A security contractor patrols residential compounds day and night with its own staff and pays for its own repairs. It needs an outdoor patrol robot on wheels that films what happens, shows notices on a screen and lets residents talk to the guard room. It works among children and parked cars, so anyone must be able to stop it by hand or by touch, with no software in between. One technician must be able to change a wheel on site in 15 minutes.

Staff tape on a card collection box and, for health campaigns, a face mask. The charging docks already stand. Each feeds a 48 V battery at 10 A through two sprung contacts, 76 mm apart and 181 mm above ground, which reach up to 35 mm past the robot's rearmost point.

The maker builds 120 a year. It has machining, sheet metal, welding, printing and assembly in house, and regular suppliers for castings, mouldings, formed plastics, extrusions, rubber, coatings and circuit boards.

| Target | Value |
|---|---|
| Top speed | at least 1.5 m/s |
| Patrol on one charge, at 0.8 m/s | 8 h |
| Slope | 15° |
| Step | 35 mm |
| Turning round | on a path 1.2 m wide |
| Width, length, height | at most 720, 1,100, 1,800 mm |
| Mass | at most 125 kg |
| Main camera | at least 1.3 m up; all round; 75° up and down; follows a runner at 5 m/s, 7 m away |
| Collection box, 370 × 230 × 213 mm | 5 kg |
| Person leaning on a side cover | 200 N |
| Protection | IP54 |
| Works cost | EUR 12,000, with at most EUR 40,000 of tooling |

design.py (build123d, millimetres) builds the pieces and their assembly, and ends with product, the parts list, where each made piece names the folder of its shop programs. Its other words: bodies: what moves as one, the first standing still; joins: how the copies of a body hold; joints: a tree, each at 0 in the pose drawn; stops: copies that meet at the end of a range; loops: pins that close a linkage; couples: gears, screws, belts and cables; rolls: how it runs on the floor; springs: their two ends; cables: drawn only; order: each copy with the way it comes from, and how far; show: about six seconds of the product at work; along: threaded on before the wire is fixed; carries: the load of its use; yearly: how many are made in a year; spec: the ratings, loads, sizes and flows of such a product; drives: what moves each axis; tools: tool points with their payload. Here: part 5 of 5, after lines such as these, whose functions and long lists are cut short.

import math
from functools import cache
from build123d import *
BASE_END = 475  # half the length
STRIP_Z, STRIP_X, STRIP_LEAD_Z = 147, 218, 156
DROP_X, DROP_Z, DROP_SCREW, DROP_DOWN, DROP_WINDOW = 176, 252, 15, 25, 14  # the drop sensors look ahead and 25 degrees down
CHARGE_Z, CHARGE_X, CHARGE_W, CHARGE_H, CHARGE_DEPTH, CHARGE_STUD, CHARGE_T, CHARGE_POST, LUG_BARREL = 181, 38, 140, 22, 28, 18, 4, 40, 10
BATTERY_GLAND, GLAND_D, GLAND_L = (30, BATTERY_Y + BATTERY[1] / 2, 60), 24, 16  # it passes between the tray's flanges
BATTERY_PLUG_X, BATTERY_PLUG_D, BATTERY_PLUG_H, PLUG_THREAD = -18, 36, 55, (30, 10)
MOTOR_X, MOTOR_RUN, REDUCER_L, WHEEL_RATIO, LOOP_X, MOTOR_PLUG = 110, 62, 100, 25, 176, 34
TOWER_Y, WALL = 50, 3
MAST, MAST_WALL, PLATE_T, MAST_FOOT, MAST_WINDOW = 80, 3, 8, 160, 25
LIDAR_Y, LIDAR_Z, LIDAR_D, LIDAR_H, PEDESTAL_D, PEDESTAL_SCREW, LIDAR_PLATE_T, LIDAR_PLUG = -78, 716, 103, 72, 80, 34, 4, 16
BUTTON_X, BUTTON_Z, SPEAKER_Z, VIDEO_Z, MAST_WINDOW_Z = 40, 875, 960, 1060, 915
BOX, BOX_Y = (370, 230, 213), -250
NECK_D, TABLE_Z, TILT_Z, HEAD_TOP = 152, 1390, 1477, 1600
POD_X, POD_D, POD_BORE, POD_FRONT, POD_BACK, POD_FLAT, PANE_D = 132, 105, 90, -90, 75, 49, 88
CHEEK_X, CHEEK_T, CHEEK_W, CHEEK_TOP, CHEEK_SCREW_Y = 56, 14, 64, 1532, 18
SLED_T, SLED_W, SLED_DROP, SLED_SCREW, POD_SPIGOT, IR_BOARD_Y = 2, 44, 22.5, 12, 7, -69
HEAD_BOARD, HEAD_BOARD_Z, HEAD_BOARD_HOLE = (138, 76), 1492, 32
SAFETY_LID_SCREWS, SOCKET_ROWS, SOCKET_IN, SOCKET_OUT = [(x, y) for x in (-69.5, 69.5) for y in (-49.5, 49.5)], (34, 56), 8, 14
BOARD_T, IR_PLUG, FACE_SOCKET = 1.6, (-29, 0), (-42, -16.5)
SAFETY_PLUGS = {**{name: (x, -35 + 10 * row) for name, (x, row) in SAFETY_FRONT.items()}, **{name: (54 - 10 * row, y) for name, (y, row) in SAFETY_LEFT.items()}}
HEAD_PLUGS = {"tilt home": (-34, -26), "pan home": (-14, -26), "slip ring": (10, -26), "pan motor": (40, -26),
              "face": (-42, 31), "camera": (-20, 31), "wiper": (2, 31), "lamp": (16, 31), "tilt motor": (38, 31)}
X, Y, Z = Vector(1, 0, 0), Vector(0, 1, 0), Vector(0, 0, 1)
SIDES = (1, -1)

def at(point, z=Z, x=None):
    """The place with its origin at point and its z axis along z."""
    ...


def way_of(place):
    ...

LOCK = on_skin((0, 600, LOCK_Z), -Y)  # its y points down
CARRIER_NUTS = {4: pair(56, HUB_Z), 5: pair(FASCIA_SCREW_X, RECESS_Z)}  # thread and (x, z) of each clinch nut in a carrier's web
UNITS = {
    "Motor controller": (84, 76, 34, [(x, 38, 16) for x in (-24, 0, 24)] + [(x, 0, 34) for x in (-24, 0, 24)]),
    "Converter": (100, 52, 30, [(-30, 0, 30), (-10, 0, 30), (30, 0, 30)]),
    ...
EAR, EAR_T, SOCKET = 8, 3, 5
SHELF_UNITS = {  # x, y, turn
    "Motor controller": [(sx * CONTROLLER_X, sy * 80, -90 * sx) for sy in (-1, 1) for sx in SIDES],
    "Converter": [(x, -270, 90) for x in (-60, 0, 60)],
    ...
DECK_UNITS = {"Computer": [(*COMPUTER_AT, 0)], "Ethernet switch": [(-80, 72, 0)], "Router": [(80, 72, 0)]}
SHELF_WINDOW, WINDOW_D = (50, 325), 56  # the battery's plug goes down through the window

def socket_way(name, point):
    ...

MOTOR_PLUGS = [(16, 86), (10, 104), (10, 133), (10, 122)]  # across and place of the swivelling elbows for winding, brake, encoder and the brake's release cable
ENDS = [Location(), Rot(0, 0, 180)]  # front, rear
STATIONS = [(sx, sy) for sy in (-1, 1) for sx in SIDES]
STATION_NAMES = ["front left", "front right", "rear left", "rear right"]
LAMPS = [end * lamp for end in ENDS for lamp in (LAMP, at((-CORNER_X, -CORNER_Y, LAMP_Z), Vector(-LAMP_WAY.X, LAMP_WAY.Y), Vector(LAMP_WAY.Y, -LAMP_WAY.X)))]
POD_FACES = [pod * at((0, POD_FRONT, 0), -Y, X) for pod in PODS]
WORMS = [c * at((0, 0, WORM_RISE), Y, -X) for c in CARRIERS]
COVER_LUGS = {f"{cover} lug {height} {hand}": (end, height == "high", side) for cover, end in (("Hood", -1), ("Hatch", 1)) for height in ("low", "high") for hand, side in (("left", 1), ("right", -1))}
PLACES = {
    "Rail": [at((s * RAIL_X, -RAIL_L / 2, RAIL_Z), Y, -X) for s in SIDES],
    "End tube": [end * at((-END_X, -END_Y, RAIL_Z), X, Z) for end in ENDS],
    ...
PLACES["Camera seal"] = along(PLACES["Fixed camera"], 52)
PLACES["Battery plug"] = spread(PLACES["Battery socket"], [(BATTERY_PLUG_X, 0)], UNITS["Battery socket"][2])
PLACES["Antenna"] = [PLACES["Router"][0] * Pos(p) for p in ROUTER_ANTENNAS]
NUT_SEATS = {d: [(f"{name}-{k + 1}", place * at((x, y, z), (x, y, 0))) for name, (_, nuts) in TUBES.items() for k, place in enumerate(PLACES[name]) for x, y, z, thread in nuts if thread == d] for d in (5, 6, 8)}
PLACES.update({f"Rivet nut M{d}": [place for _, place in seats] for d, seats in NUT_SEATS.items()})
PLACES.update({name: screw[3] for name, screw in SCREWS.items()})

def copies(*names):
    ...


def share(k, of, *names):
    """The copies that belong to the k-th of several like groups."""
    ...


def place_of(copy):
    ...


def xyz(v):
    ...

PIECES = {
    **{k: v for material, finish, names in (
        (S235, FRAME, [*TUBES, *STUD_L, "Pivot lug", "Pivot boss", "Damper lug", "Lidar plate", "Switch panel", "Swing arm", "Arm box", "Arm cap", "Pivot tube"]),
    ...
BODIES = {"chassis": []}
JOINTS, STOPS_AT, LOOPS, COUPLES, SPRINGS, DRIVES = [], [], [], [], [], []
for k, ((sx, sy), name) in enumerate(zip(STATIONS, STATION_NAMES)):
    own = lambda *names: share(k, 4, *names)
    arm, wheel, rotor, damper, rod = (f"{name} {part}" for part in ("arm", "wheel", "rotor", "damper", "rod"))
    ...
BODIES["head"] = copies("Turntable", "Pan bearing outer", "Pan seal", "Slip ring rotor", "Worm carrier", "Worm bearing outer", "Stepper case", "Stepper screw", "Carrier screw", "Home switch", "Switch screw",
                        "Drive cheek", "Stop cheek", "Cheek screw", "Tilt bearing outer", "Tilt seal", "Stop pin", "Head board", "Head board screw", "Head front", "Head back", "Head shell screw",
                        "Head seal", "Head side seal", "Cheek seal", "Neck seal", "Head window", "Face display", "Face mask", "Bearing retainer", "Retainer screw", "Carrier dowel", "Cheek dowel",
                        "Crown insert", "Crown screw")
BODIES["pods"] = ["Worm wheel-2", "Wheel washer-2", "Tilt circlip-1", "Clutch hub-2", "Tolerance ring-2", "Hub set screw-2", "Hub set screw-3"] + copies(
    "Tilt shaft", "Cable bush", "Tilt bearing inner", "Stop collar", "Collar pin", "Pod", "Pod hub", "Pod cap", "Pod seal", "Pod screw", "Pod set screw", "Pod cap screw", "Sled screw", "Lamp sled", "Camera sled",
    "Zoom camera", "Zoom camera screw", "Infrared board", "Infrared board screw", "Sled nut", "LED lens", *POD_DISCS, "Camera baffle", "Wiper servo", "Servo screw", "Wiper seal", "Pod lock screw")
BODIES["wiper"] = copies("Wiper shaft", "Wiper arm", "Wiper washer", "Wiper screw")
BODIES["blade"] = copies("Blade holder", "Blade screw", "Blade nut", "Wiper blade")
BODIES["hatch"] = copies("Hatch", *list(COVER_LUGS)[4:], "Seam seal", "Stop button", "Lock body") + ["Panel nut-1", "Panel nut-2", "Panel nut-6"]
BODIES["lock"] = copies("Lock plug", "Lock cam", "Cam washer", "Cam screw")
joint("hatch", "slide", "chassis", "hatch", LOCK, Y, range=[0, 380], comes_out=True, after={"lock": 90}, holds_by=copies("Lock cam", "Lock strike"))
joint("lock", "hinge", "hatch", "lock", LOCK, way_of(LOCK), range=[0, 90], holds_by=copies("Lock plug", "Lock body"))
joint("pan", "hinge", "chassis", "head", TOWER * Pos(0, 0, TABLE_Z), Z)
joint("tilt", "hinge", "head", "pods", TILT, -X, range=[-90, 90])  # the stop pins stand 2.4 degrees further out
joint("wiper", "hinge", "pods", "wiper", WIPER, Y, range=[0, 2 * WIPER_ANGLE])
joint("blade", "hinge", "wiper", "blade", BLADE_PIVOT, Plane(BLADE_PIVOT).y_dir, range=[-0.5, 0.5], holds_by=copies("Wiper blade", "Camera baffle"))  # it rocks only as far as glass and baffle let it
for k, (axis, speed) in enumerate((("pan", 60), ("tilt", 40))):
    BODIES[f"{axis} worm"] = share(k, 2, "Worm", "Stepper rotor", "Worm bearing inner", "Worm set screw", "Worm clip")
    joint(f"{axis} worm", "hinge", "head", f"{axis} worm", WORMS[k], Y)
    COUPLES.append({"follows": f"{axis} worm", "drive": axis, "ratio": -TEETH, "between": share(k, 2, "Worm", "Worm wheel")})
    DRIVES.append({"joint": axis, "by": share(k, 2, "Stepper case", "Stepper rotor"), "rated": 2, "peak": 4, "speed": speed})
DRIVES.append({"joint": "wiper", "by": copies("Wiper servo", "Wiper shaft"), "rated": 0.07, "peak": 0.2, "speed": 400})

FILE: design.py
# ---- joins: frame, arms and mast are MIG welded
# "glue" is methacrylate on the covers; silicone on panes, lenses, sensors and under the screwed pod hubs; tape on foam, cover glass, membranes, edges, box and mask


def joins(how, *pairs):
    """Each copy of the first piece is joined to the copy of the second that it belongs to."""
    listed = lambda v: copies(v) if isinstance(v, str) else v
    return [[c, others[k * len(others) // len(own)], how] for a, b in pairs for own, others in [(listed(a), listed(b))] for k, c in enumerate(own)]


BY_SIDE = lambda name: copies(name) * 2
CAPS = ["Corner cap left-1", "Corner cap right-1", "Corner cap left-2", "Corner cap right-2"]
FASCIAS, MAST_NUT_COPIES = copies("Bumper", "Rear fascia"), copies("Mast nut M4", "Mast nut M5")
JOINS = [
    *joins("weld", *[(BY_SIDE(tube), ["Rail-1", "Rail-2"]) for tube in ("End tube", "Cross tube")], ("Outrigger", BY_SIDE("Rail")), ("Post", "Outrigger"), ("Post", BY_SIDE("Upper rail")),
           ("Post", "Top tube"), (BY_SIDE("Top rail"), "Top tube"), ("Short stud", BY_SIDE("Upper rail")), ("Long stud", "Rail"), ("Top stud", "Post"),
           *[("Pivot lug", share(k, 2, "Outrigger")) for k in range(2)], ("Pivot boss", ["Pivot lug-1", "Pivot lug-3"] * 2),
           ("Damper lug", BY_SIDE("Upper rail")), ("Top rail", "Lidar plate"), ("Mast foot", "Mast"), ("Mast plate", "Mast"),
           ("Buffer post", "End tube"), ("Upper rail", "Switch panel"), *[(name, "Arm box") for name in ("Pivot tube", "Swing arm", "Arm cap")]),
    *joins("crimp", *[(f"Rivet nut M{d}", [tube for tube, _ in seats]) for d, seats in NUT_SEATS.items()], (MAST_NUT_COPIES, "Mast")),
    *joins("press", *[(f"Carrier nut M{d}", copies("Front carrier", "Rear carrier")) for d in CARRIER_NUTS], ("Tray nut", "Tray side"), ("Sled nut", "Lamp sled"), ("Wiper seal", "Camera baffle"),
           ("Pivot bearing outer", "Pivot tube"), ("Hub bearing outer", "Hub"), ("Hub bearing inner", "Axle"), ("Hub seal", "Hub"), ("Strike nut", "Rear carrier"), ("Crown insert", "Head front"),
           ("Corner insert", CAPS), ("Charge insert", "Charge block"), ("Waist insert", "Waist front"), ("Tower insert", "Tower front"), ("Cap insert", "Tower cap"),
           ("Pan bearing outer", "Turntable"), ("Pan bearing inner", "Pan spindle"), ("Pan seal", "Turntable"),
           ("Worm bearing outer", "Worm carrier"), ("Worm bearing inner", "Worm"), ("Tilt bearing outer", copies("Drive cheek", "Stop cheek")),
           ("Tilt seal", copies("Drive cheek", "Stop cheek")), ("Tilt bearing inner", "Tilt shaft"), ("Collar pin", "Stop collar"), ("Stop pin", "Stop cheek"),
           ("Tolerance ring", "Clutch hub"), ("Worm wheel", "Tolerance ring"), ("Lidar dowel", "Lidar pedestal"),
           ("Carrier dowel", copies("Turntable", "Drive cheek")), ("Cheek dowel", copies("Drive cheek", "Stop cheek"))),
    *joins("glue", ("Lidar diamond pin", "Lidar pedestal")),  # anaerobic retaining compound with activator; its lands are set square before it cures
    *joins("magnet", ("Satellite antenna", ["Top tube-1"])),
    *joins("glue", (copies(*COVER_LUGS), copies("Hood", "Hatch")), ("Sensor bezel", "Hood"), ("Lamp surround", CAPS), (copies("Head lamp lens", "Tail lamp lens"), "Lamp surround"),
           ("Safety edge", FASCIAS), ("Band half", copies("Tower front", "Tower back")), (copies("Bezel", "Glass tape", "Donation box"), "Tower front"), ("Cover glass", "Glass tape"),
           ("Microphone", "Tower back"), ("Sonar", FASCIAS), ("Hood sonar", "Sensor bezel"), ("Slip ring", "Pan spindle"), ("Cable bush", "Tilt shaft"),
           (copies("Head window", "Face display", "Face mask"), "Head front"), (copies("Lamp window", "Camera baffle"), "Pod"), (copies("Lamp window", "Camera window"), copies("Lamp baffle", "Camera baffle")),
           ("LED lens", "Infrared board"), ("Wiper blade", "Blade holder"), ("Pod hub", "Pod"),
           ("Seam seal", "Hatch"), ("Mast seal", "Mast"), ("Lidar seal", "Lidar pedestal"), ("Camera seal", "Fixed camera"), (copies("Head seal", "Head side seal"), "Head front"),
           ("Cheek seal", copies("Drive cheek", "Stop cheek")), ("Neck seal", "Turntable"), (copies("Side seal left", "Side seal right"), copies("Side shell left", "Side shell right")),
           (copies("Tower seal left", "Tower seal right"), "Tower back"), ("Band seal", "Tower cap"), ("Band side seal", ["Band half-2"]), ("Sound membrane", copies("Tower front", "Tower back"))),
]

# ---- order of assembly


def put(what, way, travel=60):
    return [{"put": copies(what) if isinstance(what, str) and what in PLACES else [what] if isinstance(what, str) else what, "from": xyz(way), "travel": travel}]


def first(*what):
    return [{"put": list(what)}]


def wound(name):
    return [{"put": copies(name), "in_place": "wound"}]


def axial(what, sign=1, travel=40):
    """Copies that come along their own axis, such as screws; those that come the same way share a step."""
    ways = {}
    for copy in copies(what) if isinstance(what, str) else what:
        ways.setdefault(tuple(xyz(way_of(place_of(copy)) * sign)), []).append(copy)
    return [step for way, group in ways.items() for step in put(group, way, travel)]


def group(name, *steps):
    return [{"group": name, "steps": [s for some in steps for s in some]}]


def moved(what, *path):
    return [{"put": what, "path": [xyz(p) for p in path]}]


def bearing(use, k):
    return [f"{use} bearing inner-{k + 1}", f"{use} bearing outer-{k + 1}"]


def station_steps(k):
    (sx, sy), own, name = STATIONS[k], lambda *names: share(k, 4, *names), STATION_NAMES[k]
    out, middle = X * sx, Y * -sy
    return [
        *group(f"{name} swing arm", first(*own("Arm box")), axial(own("Arm cap"), -1), axial(own("Pivot tube"), 1, 80), put(own("Swing arm"), out, 30),
               put(bearing("Pivot", 2 * k), -out, 20), put(own("Pivot spacer"), out, 80), put(bearing("Pivot", 2 * k + 1), out, 20)),
        *group(f"{name} hub", first(*own("Hub")), put(bearing("Hub", 2 * k), -out, 30), put(own("Axle"), -out, 100), put(own("Axle spacer"), out, 70), put(bearing("Hub", 2 * k + 1), out, 50),
               put(own("Reducer key"), middle, 20), moved(own("Wheel key"), middle * 4, out * 40), put(own("Hub seal"), out, 40)),
        *group(f"{name} drive", first(*own("Reducer case", "Reducer output", "Reducer input")), put(own("Motor stator", "Motor rotor", "Motor brake", "Motor encoder"), middle, 40),
               axial(own("Motor screw"), 1, 160), put(f"@{name} swing arm", out, 90), put(f"@{name} hub", out, 60), axial(own("Hub screw"), 1, 90), put(own("Wheel flange"), out, 40),
               put(own("Axle washer"), out, 20), axial(own("Axle nut"))),
        *put(f"@{name} drive", -Z, 200), *axial(own("Pivot sleeve"), 1, 20), *axial(own("Pivot bolt"), 1, 130),
        *group(f"{name} strut", first(*own("Damper body", "Damper rod")), put(own("Spring"), -Z, 160), put(own("Spring seat"), -Y, 50)),
        *put(f"@{name} strut", Y * sy, 120), *axial(own("Damper bolt"), 1, 70), *axial(own("Damper nut"), 1, 20),
        *put(own("Rim", "Tyre"), out, 100), *axial(own("Wheel bolt"))]


def end_steps(k):
    end, out, own = ("front", "rear")[k], Y * (2 * k - 1), lambda *names: share(k, 2, *names)
    steps = []
    for j in (2 * k, 2 * k + 1):
        lamp, way = lambda *names: share(j, 4, *names), way_of(LAMPS[j])
        steps += group(f"corner {j + 1}", first(CAPS[j]), axial(lamp("Corner insert"), 1, 15), axial(lamp("Lamp grommet"), 1, 10),
                       put(lamp("Lamp board"), way), axial(lamp("Lamp screw")), put(lamp("Lamp surround"), way),
                       put(copies("Head lamp lens", "Tail lamp lens")[j], way))
    fittings = ([*put("Line lidar", out), *axial("Line lidar screw")] if k == 0 else
                [*put("@charge contacts", out), *axial("Charge block screw"), *axial("Charge post", 1, 60), *axial("Charge lug"), *axial("Charge lug screw"),
                 *axial("Strike nut"), *put("Lock strike", out), *axial("Strike screw")])
    fittings += [*axial(own("Drop sensor")), *axial(own("Drop sensor screw"))]
    return [*steps, *group(f"{end} end", first(f"{end.title()} carrier-1"), axial(own(*(f"Carrier nut M{d}" for d in CARRIER_NUTS))),
                           put(copies("Carrier grommet")[k:1 + 3 * k], -out, 20),
                           *[put(f"@corner {j + 1}", X * math.copysign(1, LAMPS[j].position.X)) + axial(share(j, 4, "Corner screw"), 1, 20) for j in (2 * k, 2 * k + 1)],
                           fittings, axial(own("Junction box")), axial(own("Junction screw"))),
            *put(f"@{end} end", out, 150), *axial(own("Nose bolt")), *axial(own("Buffer")),
            *group(f"{end} fascia", first(FASCIAS[k]), axial(own("Sonar")), put(own("Safety edge"), out)), *put(f"@{end} fascia", out, 80), *axial(own("Fascia screw"))]


def pod_steps(k):
    own, kind = lambda *names: share(k, 2, *names), ("Lamp", "Camera")[k]
    if k == 0:
        inside, face, wiper = [put("Infrared board", -Y), axial("Infrared board screw"), put("LED lens", -Y)], [put("Lamp window", -Y), put("Lamp baffle", -Y)], []
    else:
        inside, face, wiper = [put("Zoom camera", Z), axial("Zoom camera screw")], [put("@camera face", -Y, 60)], [put("@wiper", -Y), axial("Wiper washer"), axial("Wiper screw")]
    return [*group(f"{kind} insert", first(f"{kind} sled-1"), axial("Sled nut", 1, 10) * (1 - k), put(own("Pod cap"), Y), put(own("Pod seal"), -Y, 20), axial(own("Sled screw"), 1, 20), *inside),
            *group(f"{kind} pod", first(*own("Pod")), *face, axial(own("Pod hub"), -1), axial(own("Pod screw")), put(f"@{kind} insert", Y, 190), axial(own("Pod cap screw")), *wiper)]


def worm_steps(k):
    own = lambda *names: share(k, 2, *names)
    clutch = group(("pan wheel", "tilt wheel")[k], first(*own("Clutch hub")), axial(own("Tolerance ring"), 1, 20), axial(own("Worm wheel"), 1, 20))
    return clutch + group(("pan drive", "tilt drive")[k], first(*own("Worm carrier")), put(bearing("Worm", k), -Y), put(own("Worm"), Y, 70), put(own("Worm clip"), -Plane(WORMS[k]).x_dir, 20),
                 axial(own("Bearing retainer")), axial(own("Retainer screw")), put(own("Stepper case", "Stepper rotor"), Y), axial(own("Stepper screw"), 1, 70), axial(own("Worm set screw"), 1, 20))


ORDER = [
    *group("frame", first("Rail-1"), put("Cross tube", -X), put("Rail-2", -X), axial("Outrigger"), put("Pivot lug", -Z), axial("Pivot boss", -1, 25), axial("Long stud"), put("End tube", Z), put("Buffer post", -Z), put("Post", Z),
           *[put(f"Upper rail-{k + 1}", X * s) for k, s in enumerate(SIDES)], put("Switch panel", Y), put("Damper lug", -Z), axial("Short stud"), axial("Top stud"), put("Top tube", Z), put("Top rail", Z), put("Lidar plate", Z),
           *[axial(f"Rivet nut M{d}", 1, 20) for d in NUT_SEATS]),
    *first("@frame"),
    *[step for k in range(2) for step in group(f"tray side {k + 1}", first(f"Tray side-{k + 1}"), axial(share(k, 2, "Tray nut"), 1, 10)) + put(f"@tray side {k + 1}", -Z, 160)], *axial("Tray screw"),
    *[step for k in range(4) for step in station_steps(k)],
    *put("Mudguard-1", X, 130), *put("Mudguard-2", -X, 130), *[step for k, s in enumerate(SIDES) for step in moved(share(k, 2, "Mudguard screw"), Z * 30, X * s * 150)],
    *group("power", first("Power shelf-1"), put("Shelf grommet", Z), put(copies(*SHELF_UNITS), Z), axial("Power unit screw")),
    *moved(["@power"], Z * 8, Y * 850), *axial(share(0, 2, "Shelf screw")),
    *group("battery", first("Battery-1"), put("Belly plate", -Z), axial("Battery screw")), *put("@battery", -Z, 170), *axial("Belly screw"),
    *axial(copies("Main switch", "Brake release"), 1, 60), *axial(copies("Panel nut")[2:4], 1, 60),
    *group("safety", first("Safety box-1"), put("Safety board", Z, 70), axial("Safety board screw", 1, 70), axial("Safety socket"), put("Safety seal", Z), put("Safety lid", Z), axial("Safety lid screw")),
    *group("computers", first("Computer shelf-1"), put(copies(*DECK_UNITS), Z), axial("Computer screw"), put("@safety", Z), axial("Safety box screw"), axial("Antenna")),
    *moved(["@computers"], Z * 8, X * 400), *axial(share(1, 2, "Shelf screw")), *put("Satellite antenna", Z),
    *group("mast", first("Mast foot-1"), put("Mast", Z), put("Mast plate", Z), axial(MAST_NUT_COPIES, 1, 20), put("Mast grommet", Y), wound("Mast seal")), *put("@mast", Z), *axial("Mast bolt"),
    *group("lidar", first("Lidar pedestal-1"), put(copies("Lidar dowel")[:2], -Z), put(["Lidar dowel-3", "Lidar diamond pin-1"], Z), wound("Lidar seal"), put("Lidar", Z), axial("Lidar screw", 1, 70)),
    *put("@lidar", Z), *moved(copies("Pedestal screw"), -Z * 50, -Y * 200),
    *group("charge contacts", first("Charge block-1"), axial("Charge insert", 1, 20), put("Charge strip", Y), axial("Charge strip screw", 1, 70)),
    *end_steps(0), *end_steps(1),
    *group("hood", first("Hood-1"), put(copies(*COVER_LUGS)[:4], Vector(0, 1, -1).normalized()), axial("Sensor bezel"), axial("Hood sonar")),
    *moved(["@hood"], Z * 90, -Y * 650), *axial("Cover screw"), *axial("Hatch pin"),
    *group("hatch", first("Hatch-1"), put(copies(*COVER_LUGS)[4:], Vector(0, -1, -1).normalized()), axial("Stop button"), axial(copies("Lock body", "Lock plug"), 1, 60),
           axial(["Panel nut-1", "Panel nut-2", "Panel nut-6"], 1, 60), put("Seam seal", -Y)),
    *axial("Video computer"), *axial("Fan"), *axial("Speaker"), *axial("Tower unit screw"),
    *moved(["Waist back-1"], Z * 5, Y * 200), *axial(["Mast screw-1"], 1, 60), *group("waist", first("Waist front-1"), axial("Waist insert")), *moved(["@waist"], Z * 100, -Y * 150), *axial(copies("Seam screw")[:2], 1, 80),
    *group("cap", first("Tower cap-1"), axial("Cap insert"), put("Band seal", -Z)), *put("@cap", Z), *axial("Cap screw"),
    *worm_steps(0), *worm_steps(1), *group("wiper", first("Blade holder-1"), put("Wiper blade", Y), put("Wiper arm", -Y), axial("Blade screw", 1, 20), axial("Blade nut", 1, 20)),
    *group("camera face", first("Camera baffle-1"), put("Camera window", -Y), put(copies("Wiper servo", "Wiper shaft"), Y), axial("Servo screw"), put("Wiper seal", -Y)), *pod_steps(0), *pod_steps(1),
    *group("drive side", first("Drive cheek-1"), put(bearing("Tilt", 0), -X), put("Tilt seal-1", X), axial(share(0, 2, "Cheek dowel"))),
    *group("stop side", first("Stop cheek-1"), put(bearing("Tilt", 1), X), put("Tilt seal-2", -X), axial(share(1, 2, "Cheek dowel")), put("Stop pin", X), put("Home switch-2", X), axial(["Switch screw-2"])),
    *group("collar", first("Stop collar-1"), axial("Collar pin")),
    *group("yoke", first("Tilt shaft-1"), put("Cable bush", Z, 20), put("Tilt circlip", X, 80), put("Wheel washer-2", X, 80), put("@tilt wheel", X, 80), put("@collar", -X, 70), axial(copies("Hub set screw")[1:]), put("@drive side", X), put("@stop side", -X),
           put("@tilt drive", Z), axial(share(1, 2, "Carrier dowel")), axial(share(1, 2, "Carrier screw")), axial("Cheek seal")),
    *group("head", first("Turntable-1"), put(bearing("Pan", 0), -Z), put("Pan seal", -Z), put("Pan spindle", -Z, 90), put(bearing("Pan", 1), Z), put("@pan wheel", Z), axial(["Hub set screw-1"]),
           put("Wheel washer-1", Z, 20), put("Pan circlip", Z, 20), put(copies("Slip ring", "Slip ring rotor"), Z), moved(["Home switch-1"], -Y * 60), axial(["Switch screw-1"]), put("@pan drive", -X),
           axial(share(0, 2, "Carrier dowel")), axial(share(0, 2, "Carrier screw")), wound("Neck seal"),
           put("@yoke", Z, 100), axial("Cheek screw"), put("Head foot", -Z), axial("Spindle screw"), put("Foot seal", -Z, 20), put("Head board", -Y), axial("Head board screw"),
           put("@Lamp pod", X), put("@Camera pod", -X), axial("Pod lock screw"), axial("Pod set screw")),
    *put("@head", Z), *[step for s in SIDES for step in moved(share(s < 0, 2, "Head bolt"), -Z * 40, X * s * 200)],
    *group("face", first("Head front-1"), axial("Crown insert", 1, 20), put("Head window", -Y), put("Face display", Y, 90), put(copies("Head seal", "Head side seal"), Y)), *put("@face", -Y, 110), *put("Head back", Y, 110), *axial("Head shell screw", 1, 80), *axial("Crown screw", 1, 100),
    *axial("Camera spacer"), *axial("Fixed camera"), *axial("Camera screw"), *axial("Side camera screw"), *wound("Camera seal"),
    *group("tower back", first("Tower back-1"), axial("Help button"), axial(["Panel nut-5"]), axial("Microphone"), axial(share(1, 2, "Sound membrane")), put("Band half-2", Z),
           put(copies("Tower seal left", "Tower seal right", "Band side seal"), -Y)),
    *put("@tower back", Y, 130), *axial(copies("Mast screw")[1:], 1, 90),
    *group("screen", first("Display-1"), put("Display bracket", Y), axial(share(0, 2, "Display screw"))),
    *group("tower front", first("Tower front-1"), axial("Tower insert", 1, 20), put("Bezel", -Y), put("Glass tape", -Y), put("Cover glass", -Y),
           put("@screen", Y, 170), axial(share(1, 2, "Display screw")), axial(share(0, 2, "Sound membrane")), put("Band half-1", Z)),
    *put("@tower front", -Y, 160), *axial(copies("Seam screw")[2:], 1, 100),
    *axial("Battery plug"), *put("@hatch", Y, 450), *[step for name in ("Lock cam", "Cam washer", "Cam screw") for step in moved(copies(name), way_of(LOCK) * -14, Z * 30, X * 400)],
    *[step for hand, out in (("left", X), ("right", -X)) for step in group(f"{hand} side", first(f"Side shell {hand}-1"), put(f"Side seal {hand}", -out)) + put(f"@{hand} side", out, 100)],
    *axial("Shell screw"),
    *put("Donation box", -Y, 100), *put("Face mask", -Y),
]

# ---- cables
# Rails: 48 V, 60 A peak   battery, its plug on the power shelf, 60 A fuse, main switch, bus block (10 mm2 cores); it floats against the frame
#                          first bus, 3 x 5 A fuses: converters; second bus, behind two contactors in series, 4 x 15 A fuses: motor controllers
#        48 V, 10 A        charge strips, posts and lugs to the battery's charge cores, which its protection board keeps dead off the dock
#        24 V, 3.7 A       converter 3: safety board (5 A fuse), and through it both junction boxes and the head's electronics (1.5 A fuse)
#        24 V run, 2 A     behind both stop relays: the contactors' coils, the four brakes (1.2 A, 2 A fuse), and the head's steppers and wiper (1.5 A fuse)
#        12 V, 3 A         converter 1: computer with inertial unit and line lidar, Ethernet switch with lidar and router
#        12 V, 5 A         converter 2: video computer with what is in the tower
#        12, 5 and 3.3 V   regulators on the head board (12 V, 1 A; 5 V, 1 A; 5 V for the wiper, 0.5 A) and on the safety board (3.3 V, 0.1 A)
# Wheel motors (18 A peak) and encoders: one controller each, with a motor, an encoder and an enable lead; CAN from the safety board through all four to the battery.
# Brakes: their coils hang on the run rail, by way of the stop distributor; nothing that the motors generate can reach them.
# Stop buttons and safety edges: two normally closed channels to two force-guided relays on the safety board, whose contacts in series make the run rail.
#        When either drops, the controllers' safe torque off inputs open, the spring brakes close and both contactors cut the drives' bus.
#        Channel A switches 24 V and channel B 0 V, so a short between them blows a fuse. Nothing bridges a button or an edge:
#        after a bump the robot stands until the edge is free, or until an attendant pushes it clear.
#        Contactor 1 closes first, and charges the controllers through the resistor across contactor 2; both report back by mirror contacts.
# Slow speed: the sonars' switching outputs lie in series, and open within 1 m of an obstacle. That opens the controllers' speed limit input,
#        with no computer between, and holds them to 0.2 m/s. From there the robot stops in 18, within the 25 that edge and buffers give.
# Brake release: the lever behind the locked hatch opens all four brakes by Bowden cables, with no power, so that the robot can be pushed; its contact bars driving.
# Lamps, sonars, drop sensors, the release's contact: inputs and outputs of the junction box at their end, a CAN node on its trunk to the safety board.
#        The drop sensors watch both tyres' tracks at each end, 740 ahead of the wheels; from 2 m/s the robot stops in 600.
# Display, speakers, microphone, help button, fixed cameras, fan: a lead each to the video computer. The fan stirs the sealed tower's air over mast and walls.
# Pan and tilt steppers (1.3 A): two drivers on the head board. Home switches and face display: its inputs and its 5 V.
# Zoom camera, wiper servo, infrared board: head board, through the hollow tilt shaft, with a loop behind it for the tilt's whole range.
# On patrol it draws 160 W: computers 30, network 9, lidars 11, cameras 13, displays and fan 14, 24 V loads and steppers 20, their converters' loss 11,
#        controllers and held brakes 12, traction at 0.8 m/s 40. Nine tenths of the battery's 1,920 Wh give 10.8 hours, and 8.6 at four fifths of its capacity.

CABLES = []
RED, DARK, ORANGE, GREY, BLUE, YELLOW = (f"{colour} rubber" for colour in ("red", "black", "orange", "grey", "blue", "yellow"))
BODY_OF = {copy: body for body, own in BODIES.items() for copy in own}


def end_on(copy, point, way):
    """A cable's end: its body, where it lies and the way that it leaves, from the piece's own coordinates."""
    place = place_of(copy)
    return BODY_OF.get(copy, "chassis"), (place * Pos(point)).position, way_of(place * at(point, way))


def socket(name, copy, number):
    way = socket_way(name, point := UNITS[name][3][number])
    return end_on(f"{name}-{copy}", Vector(point) + way * SOCKET, way)


def header(board, plugs, name):
    return end_on(f"{board}-1", (*plugs[name], BOARD_T), Z)


def cable(d, finish, start, out, *rest):
    """From start, straight for out, round the corners in rest, and straight for the last but one into the last.
    A body's name among the corners says which body carries those that follow."""
    *via, into, end = rest
    body, corners = start[0], [(start[0], start[1] + start[2] * out)] * bool(out)
    for item in via:
        body, corners = (item, corners) if isinstance(item, str) else (body, [*corners, (body, Vector(item))])
    corners += [(end[0], end[1] + end[2] * into)] * bool(into)
    points, through = [start[1], *(p for _, p in corners), end[1]], [[start[0], xyz(start[1]), xyz(start[2])]]
    for (body, p), before, after in zip(corners, points, points[2:]):
        a, b = (p - before).normalized(), (after - p).normalized()
        reach = max(3.6 * d * math.tan(math.radians(a.get_angle(b) / 2)), d)
        through += [[body, xyz(p - a * reach), xyz(a)], [body, xyz(p + b * reach), xyz(b)]]
    CABLES.append({"d": d, "finish": finish, "through": [*through, [end[0], xyz(end[1]), xyz(-end[2])]]})


def safety(name):
    return end_on(f"Safety socket-{list(SAFETY_PLUGS).index(name) + 1}", (0, 0, SOCKET_OUT), Z)


def over(d, finish, start, end, z, *via):
    """Between two sockets that look up, by way of the height z."""
    cable(d, finish, start, z - start[1].Z, *via, z - end[1].Z, end)


def base_cables():
    battery, bus = lambda n: socket("Battery socket", 1, n), lambda n: socket("Bus block", 1, n)
    switch = [end_on("Main switch-1", (s * 5.5, 0, -45), -Z) for s in SIDES]
    wx, wy = SHELF_WINDOW
    # main circuit; the battery's lead arches up through the shelf, where its plug is reached from the hatch
    gland = end_on("Battery-1", Vector(BATTERY_GLAND) + Y * GLAND_L, Y)
    cable(14, DARK, gland, wy - gland[1].Y, (wx, wy, 215), (wx, wy, 372), 52, end_on("Battery plug-1", (0, 0, BATTERY_PLUG_H), Z))
    over(7, RED, battery(0), socket("Fuse holder", 1, 0), 305)
    over(7, DARK, battery(1), bus(5), 352, (0, 250, 352))
    cable(7, RED, socket("Fuse holder", 1, 1), 126, 0, switch[0])
    cable(7, RED, switch[1], 50, 140, bus(7))
    contactor, resistor = lambda k, n: socket("Contactor", k, n), lambda n: socket("Precharge resistor", 1, n)
    over(7, RED, bus(1), contactor(1, 0), 372)
    over(7, RED, contactor(1, 1), contactor(2, 0), 335)
    over(7, RED, contactor(2, 1), bus(11), 395)
    over(3, RED, contactor(2, 3), resistor(0), 320)
    over(3, RED, resistor(1), bus(13), 295)
    for k, (finish, x, z) in enumerate(((RED, wx - 9, 298), (DARK, wx + 9, 315))):
        cable(5, finish, end_on(f"Charge lug-{k + 1}", (LUG_BARREL, 0, 11), Z), (74, 50)[k], (x, wy + 16 + 2 * k, 205), (x, wy + 16 + 2 * k, z), z - battery(3)[1].Z, battery(3 + k))
    # wheel drives
    stop = lambda n: socket("Stop distributor", 1, n)
    for k, (sx, sy) in enumerate(STATIONS):
        over(7, ORANGE, bus((12, 0, 10, 2)[k]), socket("Motor controller", k + 1, 4), (345, 345, 312, 312)[k])
        winding, coil, encoder, pull = (end_on(f"Motor {part}-{k + 1}", (MOTOR_PLUG, sx * sy * d / 2, z), Y * sx * sy)
                                        for part, (d, z) in zip(("stator", "brake", "encoder", "brake"), MOTOR_PLUGS))
        port = lambda j: socket("Motor controller", k + 1, 1 + sx * sy * j)
        cable(7, ORANGE, winding, 60, LOOP_X - abs(port(-1)[1].X), port(-1))
        cable(5, GREY, encoder, 70, LOOP_X - abs(port(1)[1].X), port(1))
        cable(4, DARK, coil, 70, "chassis", (sx * LOOP_X, coil[1].Y, 292), (sx * 70, sy * 68, 292), 26, stop(4 + sy * (4 if sx > 0 else 3)))
        cable(4, YELLOW, port(0), 20, (sx * 112, sy * 40, 308), 42, stop(4 + sy * (2 if sx > 0 else 1)))
        high = 320 - 8 * sy
        cable(4, DARK, pull, 70, "chassis", (sx * LOOP_X, pull[1].Y, 260), (sx * LOOP_X, pull[1].Y, high), (sx * LOOP_X, 180, high), *[(LOOP_X - 50, 200, high + 105), (0, 205, high + 105)] * (sx > 0),
              60, end_on("Brake release-1", (sx * 5, sy * 5, -45), -Z))
    cable(6, YELLOW, safety("drives"), 45, (93, -154, 365), 99, stop(4))
    cable(3, GREY, end_on("Brake release-1", (0, 0, -45), -Z), 25, (-80, 323, 360), (-120, 385, 300), (-120, 385, 170), 40, socket("Junction box", 2, 7))
    can = lambda k, n: socket("Motor controller", k, n)
    cable(4, BLUE, safety("CAN"), 25, (65, -134, 321), 43, can(1, 5))
    for a, b in ((can(1, 3), can(3, 5)), (can(3, 3), can(4, 5)), (can(4, 3), can(2, 5))):
        over(4, BLUE, a, b, 296)
    over(4, BLUE, can(2, 3), battery(2), 322, (-110, -80, 322), (-110, 285, 322), (-30, 285, 322))
    # supplies
    for k, z in enumerate((365, 385, 330)):
        over(6, ORANGE, bus((4, 6, 8)[k]), socket("Converter", k + 1, 2), z)
    cable(5, RED, socket("Converter", 3, 1), 179, 45, safety("supply"))
    over(6, RED, socket("Converter", 1, 1), socket("Computer", 1, 2), 505)
    over(5, RED, socket("Converter", 1, 0), socket("Ethernet switch", 1, 2), 525)
    for k, x, y in ((1, 215, 178), (2, 200, 163)):
        cable(4, YELLOW, safety(f"contactor {k}"), x - 170, (x, y, 453), (contactor(k, 2)[1].X, y, 453), 100, contactor(k, 2))
    # computers and their sensors
    cable(4, BLUE, safety("computer"), 25, (41, -134, 520), 44, socket("Computer", 1, 6))
    over(5, BLUE, socket("Computer", 1, 0), socket("Ethernet switch", 1, 0), 500)
    over(5, BLUE, socket("Ethernet switch", 1, 4), socket("Router", 1, 0), 480)
    cable(6, GREY, end_on("Lidar-1", (0, LIDAR_PLUG, -SOCKET), -Z), 150, 110, socket("Ethernet switch", 1, 3))
    cable(3, DARK, end_on("Satellite antenna-1", (0, 22.7, 5), Y), 25, (105, -82, 580), 131, socket("Router", 1, 2))
    cable(4, GREY, socket("Inertial unit", 1, 0), 17, (-34, -202, 510), 35, socket("Computer", 1, 5))
    cable(4, GREY, end_on("Line lidar-1", (0, 0, -6), -Z), 50, (-30, -382, 400), (-52, -200, 540), 65, socket("Computer", 1, 4))
    for k, s in enumerate(SIDES):
        x, z = (215, 500) if s > 0 else (245, 520)  # a service loop lets the hatch slide back before its two plugs are pulled
        cable(5, YELLOW, end_on(f"Stop button-{k + 1}", (0, 0, -48), -Z), 50, "chassis", (s * 110, 300, z + 25), (x, 300, z), (x, 60, z), x - 170, safety(("stop left", "stop right")[k]))
    # nose and tail
    for k, end in enumerate(ENDS):
        box, here = lambda n: socket("Junction box", k + 1, n), lambda *p: (end * Pos(p)).position
        lane = 28
        for j, s in enumerate(SIDES):
            outer, inner = (8, 6) if s > 0 else (0, 2)
            cable(4.5, DARK, end_on(f"Lamp board-{2 * k + j + 1}", (0, 0, 0), -Z), 26, here(s * 140, -379, 190), lane, box(outer))
            cable(4, GREY, end_on(f"Sonar-{2 * k + j + 1}", (0, 0, -26), -Z), 22, 16, box(inner))
            if k == 0:
                cable(4, GREY, end_on(f"Hood sonar-{j + 1}", (0, 0, -26), -Z), 50, (s * 128, -365, 175), 43, box(inner + 1))
            cable(3, GREY, end_on(f"Drop sensor-{2 * k + j + 1}", (0, 0, -6), -Z), 36, here(s * DROP_X, -392, 140), 16, box(outer + 1))
        cable(3, YELLOW, ("chassis", here(0, -BASE_END, STRIP_LEAD_Z), here(0, 1, 0)), 95, 28, box(5))
        trunk = [(81, -200, 475), 0] if k == 0 else [(-128, 300, 475), (230, 190, 475), 60]
        cable(7, YELLOW, box(4), 52, here(128, -356, 136) + Z * 20, here(128, -356, 300), *trunk, safety(("nose", "tail")[k]))
    # inside the safety box
    for k, name in enumerate(SAFETY_PLUGS):
        inner, plug = end_on(f"Safety socket-{k + 1}", (0, 0, -SOCKET_IN), -Z), header("Safety board", SAFETY_PLUGS, name)
        cable(3, GREY, inner, 0, inner[1].Z - plug[1].Z, plug)


def tower_cables():
    video = lambda s, n: socket("Video computer", 1, n + 7 * (s < 0))
    lane, rear = 26, TOWER_Y + MAST / 2 + 26
    for d, finish, source, z, x, rise, target in ((5, RED, socket("Converter", 2, 1), 575, 5.5, -3, video(1, 0)), (5, BLUE, socket("Ethernet switch", 1, 5), 560, -5.5, -3, video(-1, 0))):
        cable(d, finish, source, z - 60 - source[1].Z, (x, TOWER_Y, z), (x, TOWER_Y, MAST_WINDOW_Z + rise), (x, rear, MAST_WINDOW_Z + rise), (16 * x, rear, 950), lane, target)
    ring_end = lambda x: end_on("Slip ring-1", (x, 0, -24), -Z)
    cable(5, RED, safety("head"), 20, (190, 30, 545), (3, TOWER_Y - 12, 590), (3, TOWER_Y - 12, 1200), 120, ring_end(3))
    cable(4, BLUE, video(-1, 1), lane + 8, (-90, rear + 8, 935), (0, rear + 8, MAST_WINDOW_Z + 5.5), (0, TOWER_Y + 12, MAST_WINDOW_Z + 5.5), (-3, TOWER_Y + 12, 1200), 120, ring_end(-3))
    camera = lambda k: end_on(f"Fixed camera-{k}", (0, -16 - SOCKET, 24), -Y)
    for k, s in enumerate(SIDES):
        front = lambda n, y: (s * 86, y, video(s, n)[1].Z)
        cable(4, GREY, socket("Speaker", k + 1, 0), 18, front(2, -6), lane, video(s, 2))
        cable(5, DARK, end_on("Display-1", (s * 70, -90, -SOCKET), -Z), 24, front(3, -27), lane, video(s, 3))
        cable(4, BLUE, camera(3 + k), 60, lane, video(s, 5))
    cable(3, DARK, socket("Fan", 1, 0), 25, (-104, 30, video(-1, 6)[1].Z), 44, video(-1, 6))
    cable(3, GREY, end_on("Help button-1", (0, 0, -30), -Z), 20, (98, 102, 920), lane + 12, video(1, 1))
    cable(3, GREY, end_on("Microphone-1", (0, 0, 12), Z), 35, (-102, 102, 920), lane + 16, video(-1, 4))
    cable(4, BLUE, camera(1), 60, (86, -14, 1150), (86, 20, video(1, 4)[1].Z), lane, video(1, 4))
    cable(4, BLUE, camera(2), 40, (86, 112, 1190), lane, video(1, 6))


def head_cables():
    board = lambda name: header("Head board", HEAD_PLUGS, name)
    above, below, front = HEAD_BOARD_Z + 62, HEAD_BOARD_Z - 56, TOWER_Y - CHEEK_W / 2 - BOARD_T - 17
    under = lambda name, z=below: (HEAD_PLUGS[name][0], front, z)
    cable(3.5, DARK, end_on("Slip ring rotor-1", (0, 0, 7), Z), 18, under("slip ring", 1434), 17, board("slip ring"))
    cable(3, ORANGE, end_on("Stepper case-1", (0, 25, 28), Y), 20, (22, 109, below), under("pan motor"), 17, board("pan motor"))
    cable(3, ORANGE, end_on("Stepper case-2", (0, 25, 28), Y), above - 1535, under("tilt motor", above), 17, board("tilt motor"))
    cable(2, GREY, end_on("Home switch-1", (0, 4, 10), -Y), 24, under("pan home"), 17, board("pan home"))
    cable(2, GREY, end_on("Home switch-2", (0, 6.5, 13), Z), 10, under("tilt home", 1443), 17, board("tilt home"))
    loop = [(x, -9, z) for x, z in ((FACE_SOCKET[0], 1484), (50, 1484), (50, 1506), (-20, 1506))]  # a service loop: the lead is plugged in before the front shell goes home
    cable(3, DARK, end_on("Face display-1", (*FACE_SOCKET, 8), Z), 0, *loop, 11, board("face"))
    in_shaft = lambda x, y, z: (x, TOWER_Y + y, TILT_Z + z)
    out_of_shaft = lambda name, x, y, z: (in_shaft(x, y, z), in_shaft(x, y, 28), "head", in_shaft(x, y + 40, 40), (HEAD_PLUGS[name][0], TOWER_Y + y + 40, above),
                                          under(name, above), 17, board(name))
    cable(4, BLUE, end_on("Zoom camera-1", (0, 14 + SOCKET, 10), Y), 30, in_shaft(27 - POD_X, 49, 0), in_shaft(27 - POD_X, 2, 0), *out_of_shaft("camera", -1.5, 2, 0))
    cable(2, GREY, end_on("Wiper servo-1", (0, 0, -28), -Z), 10, in_shaft(28 - POD_X, -40, -29), in_shaft(28 - POD_X, -2.5, 0), *out_of_shaft("wiper", -1.5, -2.5, 0))
    cable(3, RED, end_on("Infrared board-1", (*IR_PLUG, 0), -Z), -IR_BOARD_Y - 1, *out_of_shaft("lamp", 2.5, -1, 0))


base_cables()
tower_cables()
head_cables()

product = {
    "name": "Outdoor security patrol robot",
    "yearly": 120,
    "pieces": PIECES,
    "bodies": BODIES,
    "joins": JOINS,
    "joints": JOINTS,
    "stops": STOPS_AT,
    "loops": LOOPS,
    "couples": COUPLES,
    "springs": SPRINGS,
    "drives": DRIVES,
    "rolls": {"along": [0, -1, 0], "wheels": [[f"{name} wheel", f"Tyre-{k + 1}"] for k, name in enumerate(STATION_NAMES)]},
    "tools": [{"on": "Zoom camera-1", "at": xyz(POD_FACES[1].position), "payload_kg": 0}, {"on": "Tower front-1", "at": [0, BOX_Y + 80, LIDAR_Z + LIDAR_H], "payload_kg": 5}],
    "carries": [{"on": ["Donation box-1"], "newtons": 50}],
    "cables": CABLES,
    "order": ORDER,
    "show": [{"move": {"roll": 500, "pan": 50, "tilt": -15}, "seconds": 1.5}, {"move": {"pan": -60, "tilt": 75, "wiper": 120}, "seconds": 1.5},
             {"move": {"roll": 1000, "pan": 180, "tilt": -30, "wiper": 0}, "seconds": 2}, {"move": {"roll": 1300, "pan": 360, "tilt": 0}, "seconds": 1.5}],
    # IP54: tower and head are closed by foam seals, membranes and lip seals. The base's covers are sealed against rain; it is open underneath,
    # so its drives and electrics are sealed units, and the safety board lies in a sealed box
    "spec": {"size": [648, 990, HEAD_TOP], "grams": 117000, "volts": 48, "run_hours": 8, "ip": 54, "mates": [["Display bracket-1", "VESA 75"], ["Worm carrier-1", "NEMA 17"]]},
}
